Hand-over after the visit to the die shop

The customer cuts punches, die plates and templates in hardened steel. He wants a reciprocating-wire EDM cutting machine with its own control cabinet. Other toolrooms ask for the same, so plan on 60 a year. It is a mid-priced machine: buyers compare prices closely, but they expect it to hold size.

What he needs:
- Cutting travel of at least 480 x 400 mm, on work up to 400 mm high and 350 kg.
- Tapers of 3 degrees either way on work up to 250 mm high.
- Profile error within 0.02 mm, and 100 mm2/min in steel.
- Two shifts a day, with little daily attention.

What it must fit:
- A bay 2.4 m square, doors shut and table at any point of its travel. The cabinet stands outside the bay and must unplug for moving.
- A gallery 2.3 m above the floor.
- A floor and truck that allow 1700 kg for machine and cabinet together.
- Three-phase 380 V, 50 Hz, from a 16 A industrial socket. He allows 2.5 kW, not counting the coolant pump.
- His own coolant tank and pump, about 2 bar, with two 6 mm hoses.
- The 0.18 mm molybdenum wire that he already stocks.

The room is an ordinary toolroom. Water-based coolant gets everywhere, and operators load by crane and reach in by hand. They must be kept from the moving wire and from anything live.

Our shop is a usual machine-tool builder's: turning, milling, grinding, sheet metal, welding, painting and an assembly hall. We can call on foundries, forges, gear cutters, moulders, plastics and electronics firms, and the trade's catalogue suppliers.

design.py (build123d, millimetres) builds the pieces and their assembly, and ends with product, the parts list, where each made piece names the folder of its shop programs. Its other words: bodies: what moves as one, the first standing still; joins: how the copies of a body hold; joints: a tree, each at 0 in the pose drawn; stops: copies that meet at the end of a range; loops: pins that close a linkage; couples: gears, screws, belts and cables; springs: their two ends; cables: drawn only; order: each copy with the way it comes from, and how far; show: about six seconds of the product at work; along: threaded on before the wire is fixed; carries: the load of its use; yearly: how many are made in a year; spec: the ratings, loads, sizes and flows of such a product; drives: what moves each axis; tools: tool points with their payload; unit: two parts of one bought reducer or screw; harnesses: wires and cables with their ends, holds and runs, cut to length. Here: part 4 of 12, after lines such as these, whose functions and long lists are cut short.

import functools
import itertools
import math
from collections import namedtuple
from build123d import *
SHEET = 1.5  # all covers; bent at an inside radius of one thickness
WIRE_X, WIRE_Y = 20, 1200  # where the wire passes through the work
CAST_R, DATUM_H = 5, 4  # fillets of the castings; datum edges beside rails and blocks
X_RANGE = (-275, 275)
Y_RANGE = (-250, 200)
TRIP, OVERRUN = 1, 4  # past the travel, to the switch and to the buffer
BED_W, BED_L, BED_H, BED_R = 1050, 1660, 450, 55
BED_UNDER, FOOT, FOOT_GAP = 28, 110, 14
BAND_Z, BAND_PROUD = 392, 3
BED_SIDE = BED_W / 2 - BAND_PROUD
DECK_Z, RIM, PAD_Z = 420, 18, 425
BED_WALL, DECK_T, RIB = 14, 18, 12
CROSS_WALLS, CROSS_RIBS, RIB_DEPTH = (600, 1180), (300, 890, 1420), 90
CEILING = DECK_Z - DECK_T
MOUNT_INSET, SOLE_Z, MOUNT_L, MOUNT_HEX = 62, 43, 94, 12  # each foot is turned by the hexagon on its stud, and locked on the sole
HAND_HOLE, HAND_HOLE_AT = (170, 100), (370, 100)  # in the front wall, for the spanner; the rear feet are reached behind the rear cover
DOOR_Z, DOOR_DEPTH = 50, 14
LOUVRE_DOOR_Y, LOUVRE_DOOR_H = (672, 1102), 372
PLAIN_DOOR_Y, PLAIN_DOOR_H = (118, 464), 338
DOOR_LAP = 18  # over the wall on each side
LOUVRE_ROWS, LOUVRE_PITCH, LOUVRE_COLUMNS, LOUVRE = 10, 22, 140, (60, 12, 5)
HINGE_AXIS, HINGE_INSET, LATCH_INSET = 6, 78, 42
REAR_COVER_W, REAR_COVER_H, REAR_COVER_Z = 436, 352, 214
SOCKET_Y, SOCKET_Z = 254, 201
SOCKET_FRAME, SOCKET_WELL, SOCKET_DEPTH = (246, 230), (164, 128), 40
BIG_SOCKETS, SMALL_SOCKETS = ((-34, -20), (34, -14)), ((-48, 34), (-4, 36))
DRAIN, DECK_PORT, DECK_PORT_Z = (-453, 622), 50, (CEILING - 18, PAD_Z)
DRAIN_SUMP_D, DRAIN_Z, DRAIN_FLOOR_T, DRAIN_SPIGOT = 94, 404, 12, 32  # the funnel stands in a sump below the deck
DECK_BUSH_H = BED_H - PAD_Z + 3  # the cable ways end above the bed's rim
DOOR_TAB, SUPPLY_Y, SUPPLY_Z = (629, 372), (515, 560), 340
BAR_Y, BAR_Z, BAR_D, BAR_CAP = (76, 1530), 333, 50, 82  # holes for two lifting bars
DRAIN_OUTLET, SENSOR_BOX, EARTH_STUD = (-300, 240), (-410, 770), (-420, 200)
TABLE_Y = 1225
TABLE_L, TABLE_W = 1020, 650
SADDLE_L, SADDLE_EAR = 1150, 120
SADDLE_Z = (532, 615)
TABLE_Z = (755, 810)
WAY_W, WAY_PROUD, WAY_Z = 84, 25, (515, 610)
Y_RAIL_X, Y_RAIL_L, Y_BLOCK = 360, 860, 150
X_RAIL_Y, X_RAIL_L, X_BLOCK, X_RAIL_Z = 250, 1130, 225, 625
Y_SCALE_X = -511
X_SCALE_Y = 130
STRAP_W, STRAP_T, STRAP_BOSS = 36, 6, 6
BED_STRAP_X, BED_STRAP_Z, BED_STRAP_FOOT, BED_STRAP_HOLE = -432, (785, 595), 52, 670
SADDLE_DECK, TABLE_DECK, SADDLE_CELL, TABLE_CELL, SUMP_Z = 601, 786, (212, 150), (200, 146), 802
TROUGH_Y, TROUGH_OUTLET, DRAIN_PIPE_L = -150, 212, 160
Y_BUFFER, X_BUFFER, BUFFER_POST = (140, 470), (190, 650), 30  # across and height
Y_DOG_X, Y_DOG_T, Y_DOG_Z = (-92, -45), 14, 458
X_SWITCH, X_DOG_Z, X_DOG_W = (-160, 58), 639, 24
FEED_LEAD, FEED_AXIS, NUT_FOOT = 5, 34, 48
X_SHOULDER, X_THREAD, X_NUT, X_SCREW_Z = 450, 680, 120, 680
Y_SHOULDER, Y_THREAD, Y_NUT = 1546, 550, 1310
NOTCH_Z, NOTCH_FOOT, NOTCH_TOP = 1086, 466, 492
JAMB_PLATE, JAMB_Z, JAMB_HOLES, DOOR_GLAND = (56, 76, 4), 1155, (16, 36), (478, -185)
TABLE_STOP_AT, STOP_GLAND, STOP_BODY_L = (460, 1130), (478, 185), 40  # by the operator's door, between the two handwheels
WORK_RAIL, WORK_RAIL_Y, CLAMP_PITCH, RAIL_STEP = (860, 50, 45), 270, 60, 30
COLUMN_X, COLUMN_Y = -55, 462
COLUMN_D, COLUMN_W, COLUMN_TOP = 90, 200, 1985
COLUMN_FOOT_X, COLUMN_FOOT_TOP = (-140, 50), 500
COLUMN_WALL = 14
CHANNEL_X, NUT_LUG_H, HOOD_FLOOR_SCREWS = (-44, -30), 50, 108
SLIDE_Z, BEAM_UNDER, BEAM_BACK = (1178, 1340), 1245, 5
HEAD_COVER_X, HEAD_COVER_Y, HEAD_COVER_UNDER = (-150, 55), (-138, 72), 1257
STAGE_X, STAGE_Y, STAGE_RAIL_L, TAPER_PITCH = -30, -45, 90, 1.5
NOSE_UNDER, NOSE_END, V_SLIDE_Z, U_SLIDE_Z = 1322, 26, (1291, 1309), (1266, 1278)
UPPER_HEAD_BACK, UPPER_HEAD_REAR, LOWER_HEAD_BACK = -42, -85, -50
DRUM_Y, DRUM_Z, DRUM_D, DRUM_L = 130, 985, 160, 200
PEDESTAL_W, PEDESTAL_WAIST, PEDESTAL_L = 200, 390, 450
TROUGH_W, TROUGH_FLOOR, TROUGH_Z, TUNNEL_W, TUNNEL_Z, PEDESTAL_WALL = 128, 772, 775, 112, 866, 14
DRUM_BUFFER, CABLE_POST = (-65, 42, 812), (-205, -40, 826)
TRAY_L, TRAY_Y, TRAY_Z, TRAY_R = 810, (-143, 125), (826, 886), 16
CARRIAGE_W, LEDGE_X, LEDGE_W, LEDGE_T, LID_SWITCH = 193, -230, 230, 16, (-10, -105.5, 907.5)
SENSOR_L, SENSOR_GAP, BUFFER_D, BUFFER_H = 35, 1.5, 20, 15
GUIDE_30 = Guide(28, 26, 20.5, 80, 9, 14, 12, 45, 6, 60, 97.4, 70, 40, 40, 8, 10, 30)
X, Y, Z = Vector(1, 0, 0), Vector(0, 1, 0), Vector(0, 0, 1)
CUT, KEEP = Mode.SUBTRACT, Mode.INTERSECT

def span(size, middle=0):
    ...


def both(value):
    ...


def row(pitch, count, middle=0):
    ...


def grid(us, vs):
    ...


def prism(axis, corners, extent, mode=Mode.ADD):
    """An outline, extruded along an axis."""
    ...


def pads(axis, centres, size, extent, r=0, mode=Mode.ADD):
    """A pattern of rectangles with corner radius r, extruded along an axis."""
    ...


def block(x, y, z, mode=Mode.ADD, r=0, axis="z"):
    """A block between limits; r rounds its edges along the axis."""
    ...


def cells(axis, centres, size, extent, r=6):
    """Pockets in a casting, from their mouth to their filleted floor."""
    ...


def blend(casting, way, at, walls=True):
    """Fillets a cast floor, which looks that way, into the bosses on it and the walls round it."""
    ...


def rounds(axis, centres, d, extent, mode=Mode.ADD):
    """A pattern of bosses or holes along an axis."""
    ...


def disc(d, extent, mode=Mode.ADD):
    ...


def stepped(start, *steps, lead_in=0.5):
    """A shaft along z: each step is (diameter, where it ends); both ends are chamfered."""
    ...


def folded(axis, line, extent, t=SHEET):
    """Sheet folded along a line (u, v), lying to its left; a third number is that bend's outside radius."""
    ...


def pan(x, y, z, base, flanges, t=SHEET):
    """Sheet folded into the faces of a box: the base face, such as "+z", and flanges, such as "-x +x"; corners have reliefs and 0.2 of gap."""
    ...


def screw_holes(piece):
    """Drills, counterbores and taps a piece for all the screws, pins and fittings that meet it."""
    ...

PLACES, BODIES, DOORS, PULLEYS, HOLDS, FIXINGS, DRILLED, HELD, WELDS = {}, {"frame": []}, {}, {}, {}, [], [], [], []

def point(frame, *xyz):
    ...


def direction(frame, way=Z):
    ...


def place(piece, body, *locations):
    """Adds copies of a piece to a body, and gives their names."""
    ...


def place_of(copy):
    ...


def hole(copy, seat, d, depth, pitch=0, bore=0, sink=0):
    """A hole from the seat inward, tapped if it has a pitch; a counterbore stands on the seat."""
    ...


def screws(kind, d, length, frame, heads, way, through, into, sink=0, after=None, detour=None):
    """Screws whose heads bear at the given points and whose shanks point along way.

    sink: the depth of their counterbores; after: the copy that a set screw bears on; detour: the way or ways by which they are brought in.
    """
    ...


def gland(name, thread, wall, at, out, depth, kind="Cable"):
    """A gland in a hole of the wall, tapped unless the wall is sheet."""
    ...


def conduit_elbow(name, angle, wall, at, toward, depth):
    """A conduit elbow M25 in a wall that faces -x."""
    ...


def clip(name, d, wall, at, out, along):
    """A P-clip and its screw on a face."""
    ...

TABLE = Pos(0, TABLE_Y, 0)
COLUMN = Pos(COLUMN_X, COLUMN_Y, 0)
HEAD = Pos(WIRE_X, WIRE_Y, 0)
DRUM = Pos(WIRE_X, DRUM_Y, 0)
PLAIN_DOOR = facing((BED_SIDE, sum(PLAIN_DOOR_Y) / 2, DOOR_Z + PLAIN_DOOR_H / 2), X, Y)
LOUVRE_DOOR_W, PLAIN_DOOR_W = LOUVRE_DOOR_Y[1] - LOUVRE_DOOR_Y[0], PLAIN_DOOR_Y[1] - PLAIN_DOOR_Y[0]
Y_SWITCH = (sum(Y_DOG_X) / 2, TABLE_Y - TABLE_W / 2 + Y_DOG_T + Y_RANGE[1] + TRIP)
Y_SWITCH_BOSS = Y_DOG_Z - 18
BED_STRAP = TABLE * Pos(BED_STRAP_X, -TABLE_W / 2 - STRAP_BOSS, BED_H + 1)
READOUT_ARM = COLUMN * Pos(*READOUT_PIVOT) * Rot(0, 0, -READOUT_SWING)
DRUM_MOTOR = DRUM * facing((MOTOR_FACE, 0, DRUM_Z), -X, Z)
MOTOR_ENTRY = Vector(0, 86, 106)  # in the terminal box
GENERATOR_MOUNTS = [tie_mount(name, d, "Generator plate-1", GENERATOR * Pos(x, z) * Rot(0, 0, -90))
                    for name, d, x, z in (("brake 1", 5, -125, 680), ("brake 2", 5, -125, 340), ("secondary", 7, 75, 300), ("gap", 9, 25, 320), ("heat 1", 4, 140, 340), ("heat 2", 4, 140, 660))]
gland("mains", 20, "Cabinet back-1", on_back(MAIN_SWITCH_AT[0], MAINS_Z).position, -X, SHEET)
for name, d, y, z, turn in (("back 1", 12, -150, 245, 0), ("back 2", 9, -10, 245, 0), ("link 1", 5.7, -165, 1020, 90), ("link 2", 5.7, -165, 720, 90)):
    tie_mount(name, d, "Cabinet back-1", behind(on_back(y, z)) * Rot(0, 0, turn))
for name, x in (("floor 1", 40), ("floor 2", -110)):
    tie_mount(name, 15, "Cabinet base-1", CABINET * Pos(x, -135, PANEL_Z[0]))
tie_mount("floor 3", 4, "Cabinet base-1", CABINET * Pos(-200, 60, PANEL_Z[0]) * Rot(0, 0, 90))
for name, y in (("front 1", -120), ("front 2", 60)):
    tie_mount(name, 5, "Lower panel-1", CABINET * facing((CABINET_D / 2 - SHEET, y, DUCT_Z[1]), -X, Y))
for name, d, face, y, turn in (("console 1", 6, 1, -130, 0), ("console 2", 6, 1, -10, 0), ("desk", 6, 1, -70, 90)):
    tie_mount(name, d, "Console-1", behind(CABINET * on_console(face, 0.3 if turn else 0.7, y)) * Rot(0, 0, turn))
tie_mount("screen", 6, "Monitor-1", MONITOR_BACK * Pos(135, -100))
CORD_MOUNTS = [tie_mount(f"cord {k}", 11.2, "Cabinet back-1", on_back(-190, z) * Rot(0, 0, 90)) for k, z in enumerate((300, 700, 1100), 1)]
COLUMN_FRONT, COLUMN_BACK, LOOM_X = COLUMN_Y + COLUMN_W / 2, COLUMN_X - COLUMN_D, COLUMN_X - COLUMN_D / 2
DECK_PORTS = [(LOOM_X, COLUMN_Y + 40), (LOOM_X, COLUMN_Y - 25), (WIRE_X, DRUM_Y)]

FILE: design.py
for k, (x, d) in enumerate(((300, 10), (-300, 12)), 1):
    clip(f"table {k}", d, "Table-1", point(TABLE, x, -TABLE_CELL[1] / 2, TABLE_Z[0]), -Z, -X)
    gland(f"door gland {k}", 10, "Table-1", point(TABLE, math.copysign(DOOR_GLAND[0], x), DOOR_GLAND[1], TABLE_Z[1]), Z, TABLE_Z[1] - TABLE_DECK)
gland("stop gland", 10, "Table-1", point(TABLE, *STOP_GLAND, TABLE_Z[1]), Z, TABLE_Z[1] - TABLE_DECK)
for k, (x, y) in enumerate(((-100, -140), (100, -140), (-100, 180), (100, 180)), 1):
    clip(f"table oil {k}", 4, "Table-1", point(TABLE, x + 10, y, TABLE_Z[0]), -Z, Y)
for k, y in enumerate((-55, -16, 4), 1):
    clip(f"saddle oil {k}", 4, "Saddle-1", point(TABLE, SADDLE_CELL[0] / 2, y, SADDLE_Z[0]), -Z, X)
clip("saddle 1", 14, "Saddle-1", point(TABLE, -255, -42, SADDLE_DECK), -Z, X)
clip("saddle 2", 12, "Saddle-1", point(TABLE, -255, 42, SADDLE_DECK), -Z, -X)
clip("x scale", 6, "Saddle-1", point(TABLE, -85, 25, SADDLE_Z[1]), Z, Y)
conduit_elbow("table end", 60, "Table-1", (-TABLE_L / 2, TABLE_Y - 20, 771), -Z, 16)
conduit_elbow("saddle in", 90, "Saddle-1", (-TABLE_L / 2, TABLE_Y + 40, 560), Y * 0.3 - Z, 14)
conduit_elbow("saddle out", 90, "Saddle-1", (-TABLE_L / 2, TABLE_Y - 6, 560), Y * 0.3 - Z, 14)
clip("rim", 22, "Bed-1", (-BED_W / 2, 1122, 432), -X, Z)
gland("deck", 25, "Bed-1", (-475, 1122, DECK_Z), Z, DECK_T)
gland("bed front", 12, "Bed-1", (WIRE_X, BED_L - BAND_PROUD, 280), Y, BED_WALL)
gland("drain", 40, "Bed-1", (DRAIN_OUTLET[0], BED_L - BAND_PROUD, DRAIN_OUTLET[1]), Y, BED_WALL, "Conduit")
for name, d, x, rib in (("bed 1", 6, 0, 2), ("bed 2", 14, -430, 1), ("bed 3", 14, -290, 0), ("bed lift", 6, -190, 0), ("bed oil", 4, -30, 0), ("bed supply", 7, -240, 0),
                        ("bed pulses", 9, -345, 0), ("bed signals", 7, -400, 0), ("bed drum", 10, -110, 0)):
    clip(name, d, "Bed-1", (x, CROSS_RIBS[rib], CEILING - RIB_DEPTH), -Z, -Y)
for name, d, y, along in (("loom", 10, 44, -Z), ("lift", 6, -44, Z), ("switches", 7, 0, Z)):
    for k, (x, z) in enumerate(((CHANNEL_X[0], 1430), (-COLUMN_WALL, 1050)), 1):
        clip(f"column {name} {k}", 4 if (name, k) == ("switches", 1) else d, "Column-1", point(COLUMN, x, y, z), -X, -along)
COLUMN_CLIPS = [copy for copy, _ in HELD[-6:]]
gland("column supply", 16, "Column-1", (COLUMN_BACK, COLUMN_Y + 20, 730), -X, COLUMN_WALL)
for name, z in (("pedestal oil", 650), ("pump lead", 605)):
    gland(name, 10, "Pedestal-1", point(DRUM, -PEDESTAL_WAIST / 2, 66, z), -X, PEDESTAL_WALL)
gland("trough", 10, "Pedestal-1", point(DRUM, -150, CABLE_POST[1] - 5, TROUGH_FLOOR), Z, PEDESTAL_WALL)
clip("trough oil", 4, "Pedestal-1", point(DRUM, -180, 0, TROUGH_FLOOR), Z, X)
clip("cable post", 4, "Pedestal-1", point(DRUM * Pos(*CABLE_POST), 0, -5, 0), Z, -X)
clip("ledge", 4, "Carriage-1", point(DRUM, LEDGE_X + 15, LID_SWITCH[1], TRAY_Z[1] - SHEET - LEDGE_T), -Z, X)
conduit_elbow("drum motor", 60, "Drum motor-1", point(DRUM_MOTOR, *MOTOR_ENTRY), Y - Z * 0.4, 20)
clip("beam", 9, "Upper arm-1", point(COLUMN, BEAM_BACK, 560, 1285), -X, Y)
clip("contact", 4, "Upper head-1", point(HEAD, STAGE_X, UPPER_HEAD_REAR, 1205), -Y, -X)
clip("readout arm", 12, "Readout arm-1", point(READOUT_ARM, -12.5, 130, 28), Vector(direction(READOUT_ARM, -X)), Vector(direction(READOUT_ARM, -Y)))
gland("column top", 20, "Column-1", (LOOM_X, COLUMN_FRONT, 1590), Y, COLUMN_WALL, "Conduit")
gland("column hose", 20, "Column-1", (LOOM_X + 10, COLUMN_FRONT, 1552), Y, COLUMN_WALL, "Conduit")
gland("column lead", 12, "Column-1", (COLUMN_BACK, COLUMN_Y - 20, 720), -X, COLUMN_WALL)
gland("head", 20, "Head cover-1", point(HEAD, -126, HEAD_COVER_Y[0], 1294), -Y, SHEET, "Conduit")
HEAD_NUT, = place("Panel nut M20", "arm", place_of(HOLDS["head"]["by"]) * Pos(0, 0, -SHEET - 4))
for k, y in enumerate((-24, -66), 1):
    clip(f"nose {k}", 7, "Upper arm-1", point(HEAD, -120, y, NOSE_UNDER), -Z, -Y)
gland("column lift", 12, "Column-1", (COLUMN_BACK, COLUMN_Y - 73, 1775), -X, COLUMN_WALL)
clip("pedestal", 22, "Pedestal-1", point(DRUM, -150, PEDESTAL_W / 2, 548), Y, X)
for k, y in enumerate(SUPPLY_Y, 1):
    gland(f"supply {k}", 12, "Bed-1", (BED_WALL - BED_SIDE, y, SUPPLY_Z), X, BED_WALL)
clip("deck 0", 12, "Bed-1", (-450, 1010, DECK_Z), Z, Y)
for k, at in enumerate(((-406, 755), (-322, 679), (-233, 609)), 1):
    clip(f"deck {k}", 12, "Bed-1", (*at, DECK_Z), Z, (X - Y).normalized())
for k, z in enumerate((760, 1130, 1450), 1):
    clip(f"column {k}", 12, "Column-1", (COLUMN_BACK + 6, COLUMN_FRONT, z), Y, -Z)
SPOUT = DRUM * Pos(-PEDESTAL_L / 2 - 22, PEDESTAL_W / 2 + 21, 722)
place("Gutter spout", "frame", SPOUT)
WORK_TERMINAL = place_of("Work rail-1") * Pos(-6 * CLAMP_PITCH, 0, WORK_RAIL[2])
screws("Cap", 8, 16, WORK_TERMINAL, [(0, 0, 1)], -Z, [], "Work rail-1")
for x in row(CLAMP_PITCH, 13):  # for the work clamps
    hole("Work rail-1", place_of("Work rail-1") * Pos(x, 0, WORK_RAIL[2] + 1), 8, 21, 1.25)
LEAD_TIE = (-450, NOTCH_Z - 9)


# ---------------------------------------------------------------- bed

def bed_casting():
    def plan(inset, z, mode=Mode.ADD):
        block(span(BED_W - 2 * inset), (inset, BED_L - inset), z, mode, max(BED_R - inset, 10))

    inside, ribs = BAND_PROUD + BED_WALL, (CEILING - RIB_DEPTH, CEILING)
    with BuildPart() as bed:
        plan(BAND_PROUD, (FOOT_GAP, BAND_Z))
        plan(0, (BAND_Z, BED_H))
        plan(RIM, (DECK_Z, BED_H), CUT)
        pads("z", [(x, WIRE_Y) for x in both(Y_RAIL_X)], (50, Y_RAIL_L + 40), (DECK_Z, BED_H), 6)  # rail pads
        pads("z", [(WIRE_X, Y_SHOULDER - Y_THREAD - 6)], (100, 40), (DECK_Z, BED_H), 6)  # seats of the feed drive
        block(span(100, WIRE_X), (Y_SHOULDER, BED_L - 5), (DECK_Z, BED_H), r=6)
        block((5 - BED_W / 2, Y_SCALE_X + 26), span(100, WIRE_Y), (DECK_Z, BED_H), r=6)  # seat of the scale reader
        pads("z", [point(BED_STRAP, 0, -42, 0)[:2]], (46, 80), (DECK_Z, BED_H), 6)
        pads("z", [(Y_BUFFER[0], WIRE_Y)], (BUFFER_POST + 10, BUFFER_POST), (DECK_Z, Y_BUFFER[1] + 14), 6)
        rounds("z", [Y_SWITCH], 32, (DECK_Z, Y_SWITCH_BOSS))
        blend(bed, Z, DECK_Z)
        block((Y_RAIL_X - 25, Y_RAIL_X - GUIDE_30.width / 2), span(Y_RAIL_L, WIRE_Y), (BED_H, BED_H + DATUM_H))
        block([COLUMN_X + x for x in COLUMN_FOOT_X], span(COLUMN_W + 10, COLUMN_Y), (DECK_Z, PAD_Z), r=6)
        block(span(PEDESTAL_L + 10, WIRE_X), span(PEDESTAL_W + 6, DRUM_Y), (DECK_Z, PAD_Z), r=6)
        plan(inside, (SOLE_Z, CEILING), CUT)
        block(span(BED_W - 2 * FOOT), (45, BED_L - 45), (0, SOLE_Z), CUT, 15)  # open below, inside a flange
        block(span(BED_W - 90), (FOOT, BED_L - FOOT), (0, SOLE_Z), CUT, 15)
        block(span(BED_W - 2 * FOOT), (0, BED_L), (-20, BED_UNDER), CUT, 8, "y")  # leaves four corner feet
        block(span(BED_W), (FOOT, BED_L - FOOT), (-20, BED_UNDER), CUT, 8, "x")
        pads("z", [(0, y) for y in CROSS_WALLS], (BED_W - 2 * inside, RIB), (BED_UNDER, CEILING))
        pads("y", [(x, 200) for x in row(320, 3)], (220, 210), (CROSS_WALLS[0] - RIB, CROSS_WALLS[1] + RIB), 50, CUT)
        pads("z", [(0, y) for y in CROSS_RIBS], (BED_W - 2 * inside, RIB), ribs)
        pads("z", [(x, (CROSS_WALLS[0] + BED_L - inside) / 2) for x in both(Y_RAIL_X)], (RIB, BED_L - inside - CROSS_WALLS[0]), ribs)
        block([COLUMN_X + x for x in COLUMN_FOOT_X], span(COLUMN_W + 10, COLUMN_Y), (CEILING - 18, CEILING), r=6)
        pads("z", [(x, DRUM_Y) for x in span(PEDESTAL_L - 30, WIRE_X)], (44, PEDESTAL_W), (CEILING - 18, CEILING), 20)
        blend(bed, -Z, CEILING)
        rounds("z", [DRAIN], DRAIN_SUMP_D + 2 * DRAIN_FLOOR_T, (DRAIN_Z - DRAIN_FLOOR_T, CEILING))
        rounds("z", [DRAIN], DRAIN_SUMP_D, (DRAIN_Z, DECK_Z), CUT)
        blend(bed, Z, DRAIN_Z)
        block((-BED_W / 2, -BED_SIDE), (LOUVRE_DOOR_Y[0] - 34, LOUVRE_DOOR_Y[1] + 4), (DOOR_Z - 4, BAND_Z))  # land of the louvred door
        block((BED_W / 2 - inside - BAND_PROUD, BED_SIDE), span(50, PLAIN_DOOR_Y[0]), span(60, PLAIN_DOOR.position.Z))  # latch keeper
        for side, (y0, y1) in ((-1, LOUVRE_DOOR_Y), (1, PLAIN_DOOR_Y)):
            block((side * (BED_W / 2 - 60), side * BED_W / 2), (y0 + DOOR_LAP, y1 - DOOR_LAP), (DOOR_Z + DOOR_LAP, DOOR_Z + PLAIN_DOOR_H - DOOR_LAP), CUT, 15, "x")
            rounds("x", [(y, BAR_Z) for y in BAR_Y], BAR_CAP, (side * (BED_W / 2 - 28), side * BED_W / 2))
            rounds("x", [(BAR_Y[1], BAR_Z)], BAR_CAP, span(RIB, side * Y_RAIL_X))
        rounds("x", [(y, BAR_Z) for y in BAR_Y], BAR_D, span(BED_W), CUT)
        pads("x", [(SOCKET_Y, SOCKET_Z)], (SOCKET_WELL[0] + 14, SOCKET_WELL[1] + 14), (-BED_W / 2, inside - BED_W / 2), 8, CUT)
        pads("y", [(0, REAR_COVER_Z)], (REAR_COVER_W - 50, REAR_COVER_H - 50), (0, inside), 20, CUT)
        pads("y", grid(both(HAND_HOLE_AT[0]), [HAND_HOLE_AT[1]]), HAND_HOLE, (BED_L - inside, BED_L), 20, CUT)
        rounds("z", DECK_PORTS, DECK_PORT - 10, DECK_PORT_Z, CUT)  # cable ways, cored and then bored
    return bed.part


def make_bed():
    with BuildPart() as bed:
        add(bed_casting())
        rounds("z", DECK_PORTS, DECK_PORT, DECK_PORT_Z, CUT)
        screw_holes("Bed")
    return bed.part


def make_deck_bush():
    with BuildPart() as bush:  # a stand pipe round the cables
        stepped(-14, (DECK_PORT - 0.15, 0), (DECK_PORT + 7, DECK_BUSH_H))
        disc(DECK_PORT - 6, (-14, DECK_BUSH_H), CUT)
        fillet(bush.edges().group_by(Axis.Z)[-1].sort_by(SortBy.RADIUS)[0], 3)
    return bush.part


def door_pan(width, height, latches=(0,)):
    pan(span(width), span(height), (0, DOOR_DEPTH), "+z", "-x +x -y +y")
    rounds("z", grid([LATCH_INSET - width / 2], latches), 16.5, (0, DOOR_DEPTH), CUT)


LOUVRES = grid(span(LOUVRE_COLUMNS), row(LOUVRE_PITCH, LOUVRE_ROWS))


def louvre_hood():
    length, width, height = LOUVRE
    with BuildPart() as hood:
        prism("x", [(-width / 2, 0), (width / 2, 0), (-width / 2, height)], span(length))
        prism("y", [(-length / 2, 0), (length / 2, 0), (length / 2 - height, height), (height - length / 2, height)], span(width), KEEP)
    return hood.part


def louvre_door_pan():
    with BuildPart() as door:
        door_pan(LOUVRE_DOOR_W, LOUVRE_DOOR_H)
    return door.part


def make_louvre_door():
    hood = louvre_hood()
    with BuildPart() as door:
        add(louvre_door_pan())
        for z, mode in ((DOOR_DEPTH, Mode.ADD), (DOOR_DEPTH - SHEET, CUT)):
            with Locations(*[(x, y, z) for x, y in LOUVRES]):
                add(hood, mode=mode)
    return door.part


def make_plain_door():
    with BuildPart() as door:
        door_pan(PLAIN_DOOR_W, PLAIN_DOOR_H)
    return door.part


def make_door_tab():
    with BuildPart() as tab:
        folded("x", [(-14, 0), (12, 0), (12, 20)], span(16), 2)
        screw_holes("Door tab")
    return tab.part


def make_rear_cover():
    with BuildPart() as cover:
        block(span(REAR_COVER_W), span(REAR_COVER_H), (0, SHEET), r=4)
        screw_holes("Rear cover")
    return cover.part


def make_socket_frame():
    with BuildPart() as frame:
        pads("z", [(0, 0)], SOCKET_FRAME, (0, SHEET), 3)
        pads("z", [(0, 0)], SOCKET_WELL, (0, SHEET), 1, CUT)
        screw_holes("Socket frame")
    return frame.part


def make_socket_well():
    with BuildPart() as well:
        pan(span(SOCKET_WELL[0] + 2 * SHEET), span(SOCKET_WELL[1] + 2 * SHEET), (-SOCKET_DEPTH, 0), "-z", "-x +x -y +y")
        rounds("z", BIG_SOCKETS, 42.5, (-SOCKET_DEPTH, 0), CUT)
        rounds("z", SMALL_SOCKETS, 22.5, (-SOCKET_DEPTH, 0), CUT)
    return well.part

# ---------------------------------------------------------------- saddle and table

def saddle_casting():
    (under, top), (along, across) = SADDLE_Z, SADDLE_CELL
    deep, shallow = (under, SADDLE_DECK), (under, SADDLE_DECK - 8)
    ear, block_top, rear = (TABLE_W - SADDLE_EAR) / 2, BED_H + GUIDE_30.top, -TABLE_W / 2
    front_dog, strike = Y_SWITCH[1] - TABLE_Y - Y_RANGE[0] + TRIP, (Y_RANGE[1] - Y_RANGE[0] + BUFFER_POST) / 2 + BUFFER_H + OVERRUN
    with BuildPart() as saddle:
        block(span(TABLE_L), span(TABLE_W), SADDLE_Z)
        pads("z", [(0, y) for y in both(ear)], (SADDLE_L, SADDLE_EAR), SADDLE_Z, 5)
        pads("z", [(0, y) for y in both(X_RAIL_Y)], (X_RAIL_L + 6, 44), (top, X_RAIL_Z), 5)
        pads("z", [(X_NUT - 22, 0)], (56, 96), (top, X_SCREW_Z - NUT_FOOT), 8)
        pads("z", [(0, X_SCALE_Y)], (100, 50), (top, X_RAIL_Z), 6)
        rounds("z", [X_SWITCH], 32, (top, X_RAIL_Z))
        pads("z", [(0, X_BUFFER[0])], (BUFFER_POST, BUFFER_POST + 10), (top, X_BUFFER[1] + 14), 6)
        pads("z", [(0, TROUGH_Y)], (2 * X_RANGE[1] + 60, 60), (top, top + 20), 22)  # catches the table's drain
        blend(saddle, Z, top, walls=False)
        cells("z", [(0, TROUGH_Y)], (2 * X_RANGE[1] + 40, 40), (top + 20, top), 12)
        block(span(X_RAIL_L - 10), (X_RAIL_Y - 22, X_RAIL_Y - GUIDE_30.width / 2), (X_RAIL_Z, X_RAIL_Z + DATUM_H))
        cells("z", grid(row(along, 3), row(across, 3)), (along - RIB, across - RIB), deep)
        cells("z", grid(both(449), row(across, 3)), (94, across - RIB), deep)
        cells("z", grid(row(along, 3), both(271)), (along - RIB, 80), shallow)
        cells("z", grid(both(482), both(271)), (158, 80), shallow)
        pads("z", [(x, 0) for x in both(Y_RAIL_X)], (WAY_W, TABLE_W + 2 * WAY_PROUD), WAY_Z, 6)
        cells("z", [(x, 0) for x in both(Y_RAIL_X)], (WAY_W - 26, 200), (WAY_Z[0], deep[1]))
        cells("z", grid(both(Y_RAIL_X), both(256)), (WAY_W - 26, 110), (WAY_Z[0], shallow[1]))
        pads("z", grid(both(Y_RAIL_X), both(Y_BLOCK)), (WAY_W, 76), (block_top, WAY_Z[0]), 6)
        pads("z", [(Y_RAIL_X + GUIDE_30.block_w / 2 + 6, y) for y in both(Y_BLOCK)], (12, 60), (block_top - DATUM_H, block_top))
        for s in (-1, 1):  # cored out over the blocks
            cells("x", [(y, 568) for y in both(Y_BLOCK)], (76, 54), (s * (Y_RAIL_X - 50), s * (Y_RAIL_X + 34)), 8)
        pads("z", [(WIRE_X, Y_NUT - TABLE_Y - 22)], (96, 56), SADDLE_Z, 8)  # seats of the two nut housings
        pads("z", [(X_NUT - 22, 0)], (56, 96), (SADDLE_DECK - 10, top), 8)
        block((-Y_RAIL_X - 50, 54 - Y_RAIL_X), span(110), (under + 12, SADDLE_DECK - 6), CUT, 20, "x")  # cable ways
        pads("z", [(-180, -40)], (80, 30), (SADDLE_DECK, top), 14, CUT)
        prism("y", [(-110, under), (Y_DOG_X[0], 490), (Y_DOG_X[0], Y_DOG_Z), (Y_DOG_X[1], Y_DOG_Z), (Y_DOG_X[1], 475), (-28, 475), (-28, under)], (rear, rear + Y_DOG_T))  # dogs of the travel switch
        block((-along / 2, Y_DOG_X[1]), (front_dog, front_dog + Y_DOG_T), (Y_DOG_Z, top))
        for s in (-1, 1):  # lugs that meet the buffers
            prism("x", [(s * strike, top), (s * strike, Y_DOG_Z), (s * (strike + 18), Y_DOG_Z), (-s * rear, under), (-s * rear, top)], span(BUFFER_D, Y_BUFFER[0]))
        rounds("y", [(BED_STRAP_X, BED_STRAP_Z[1])], 30, (rear - STRAP_BOSS, rear + 26))
    return saddle.part


def make_saddle():
    with BuildPart() as saddle:
        add(saddle_casting())
        screw_holes("Saddle")
    return saddle.part
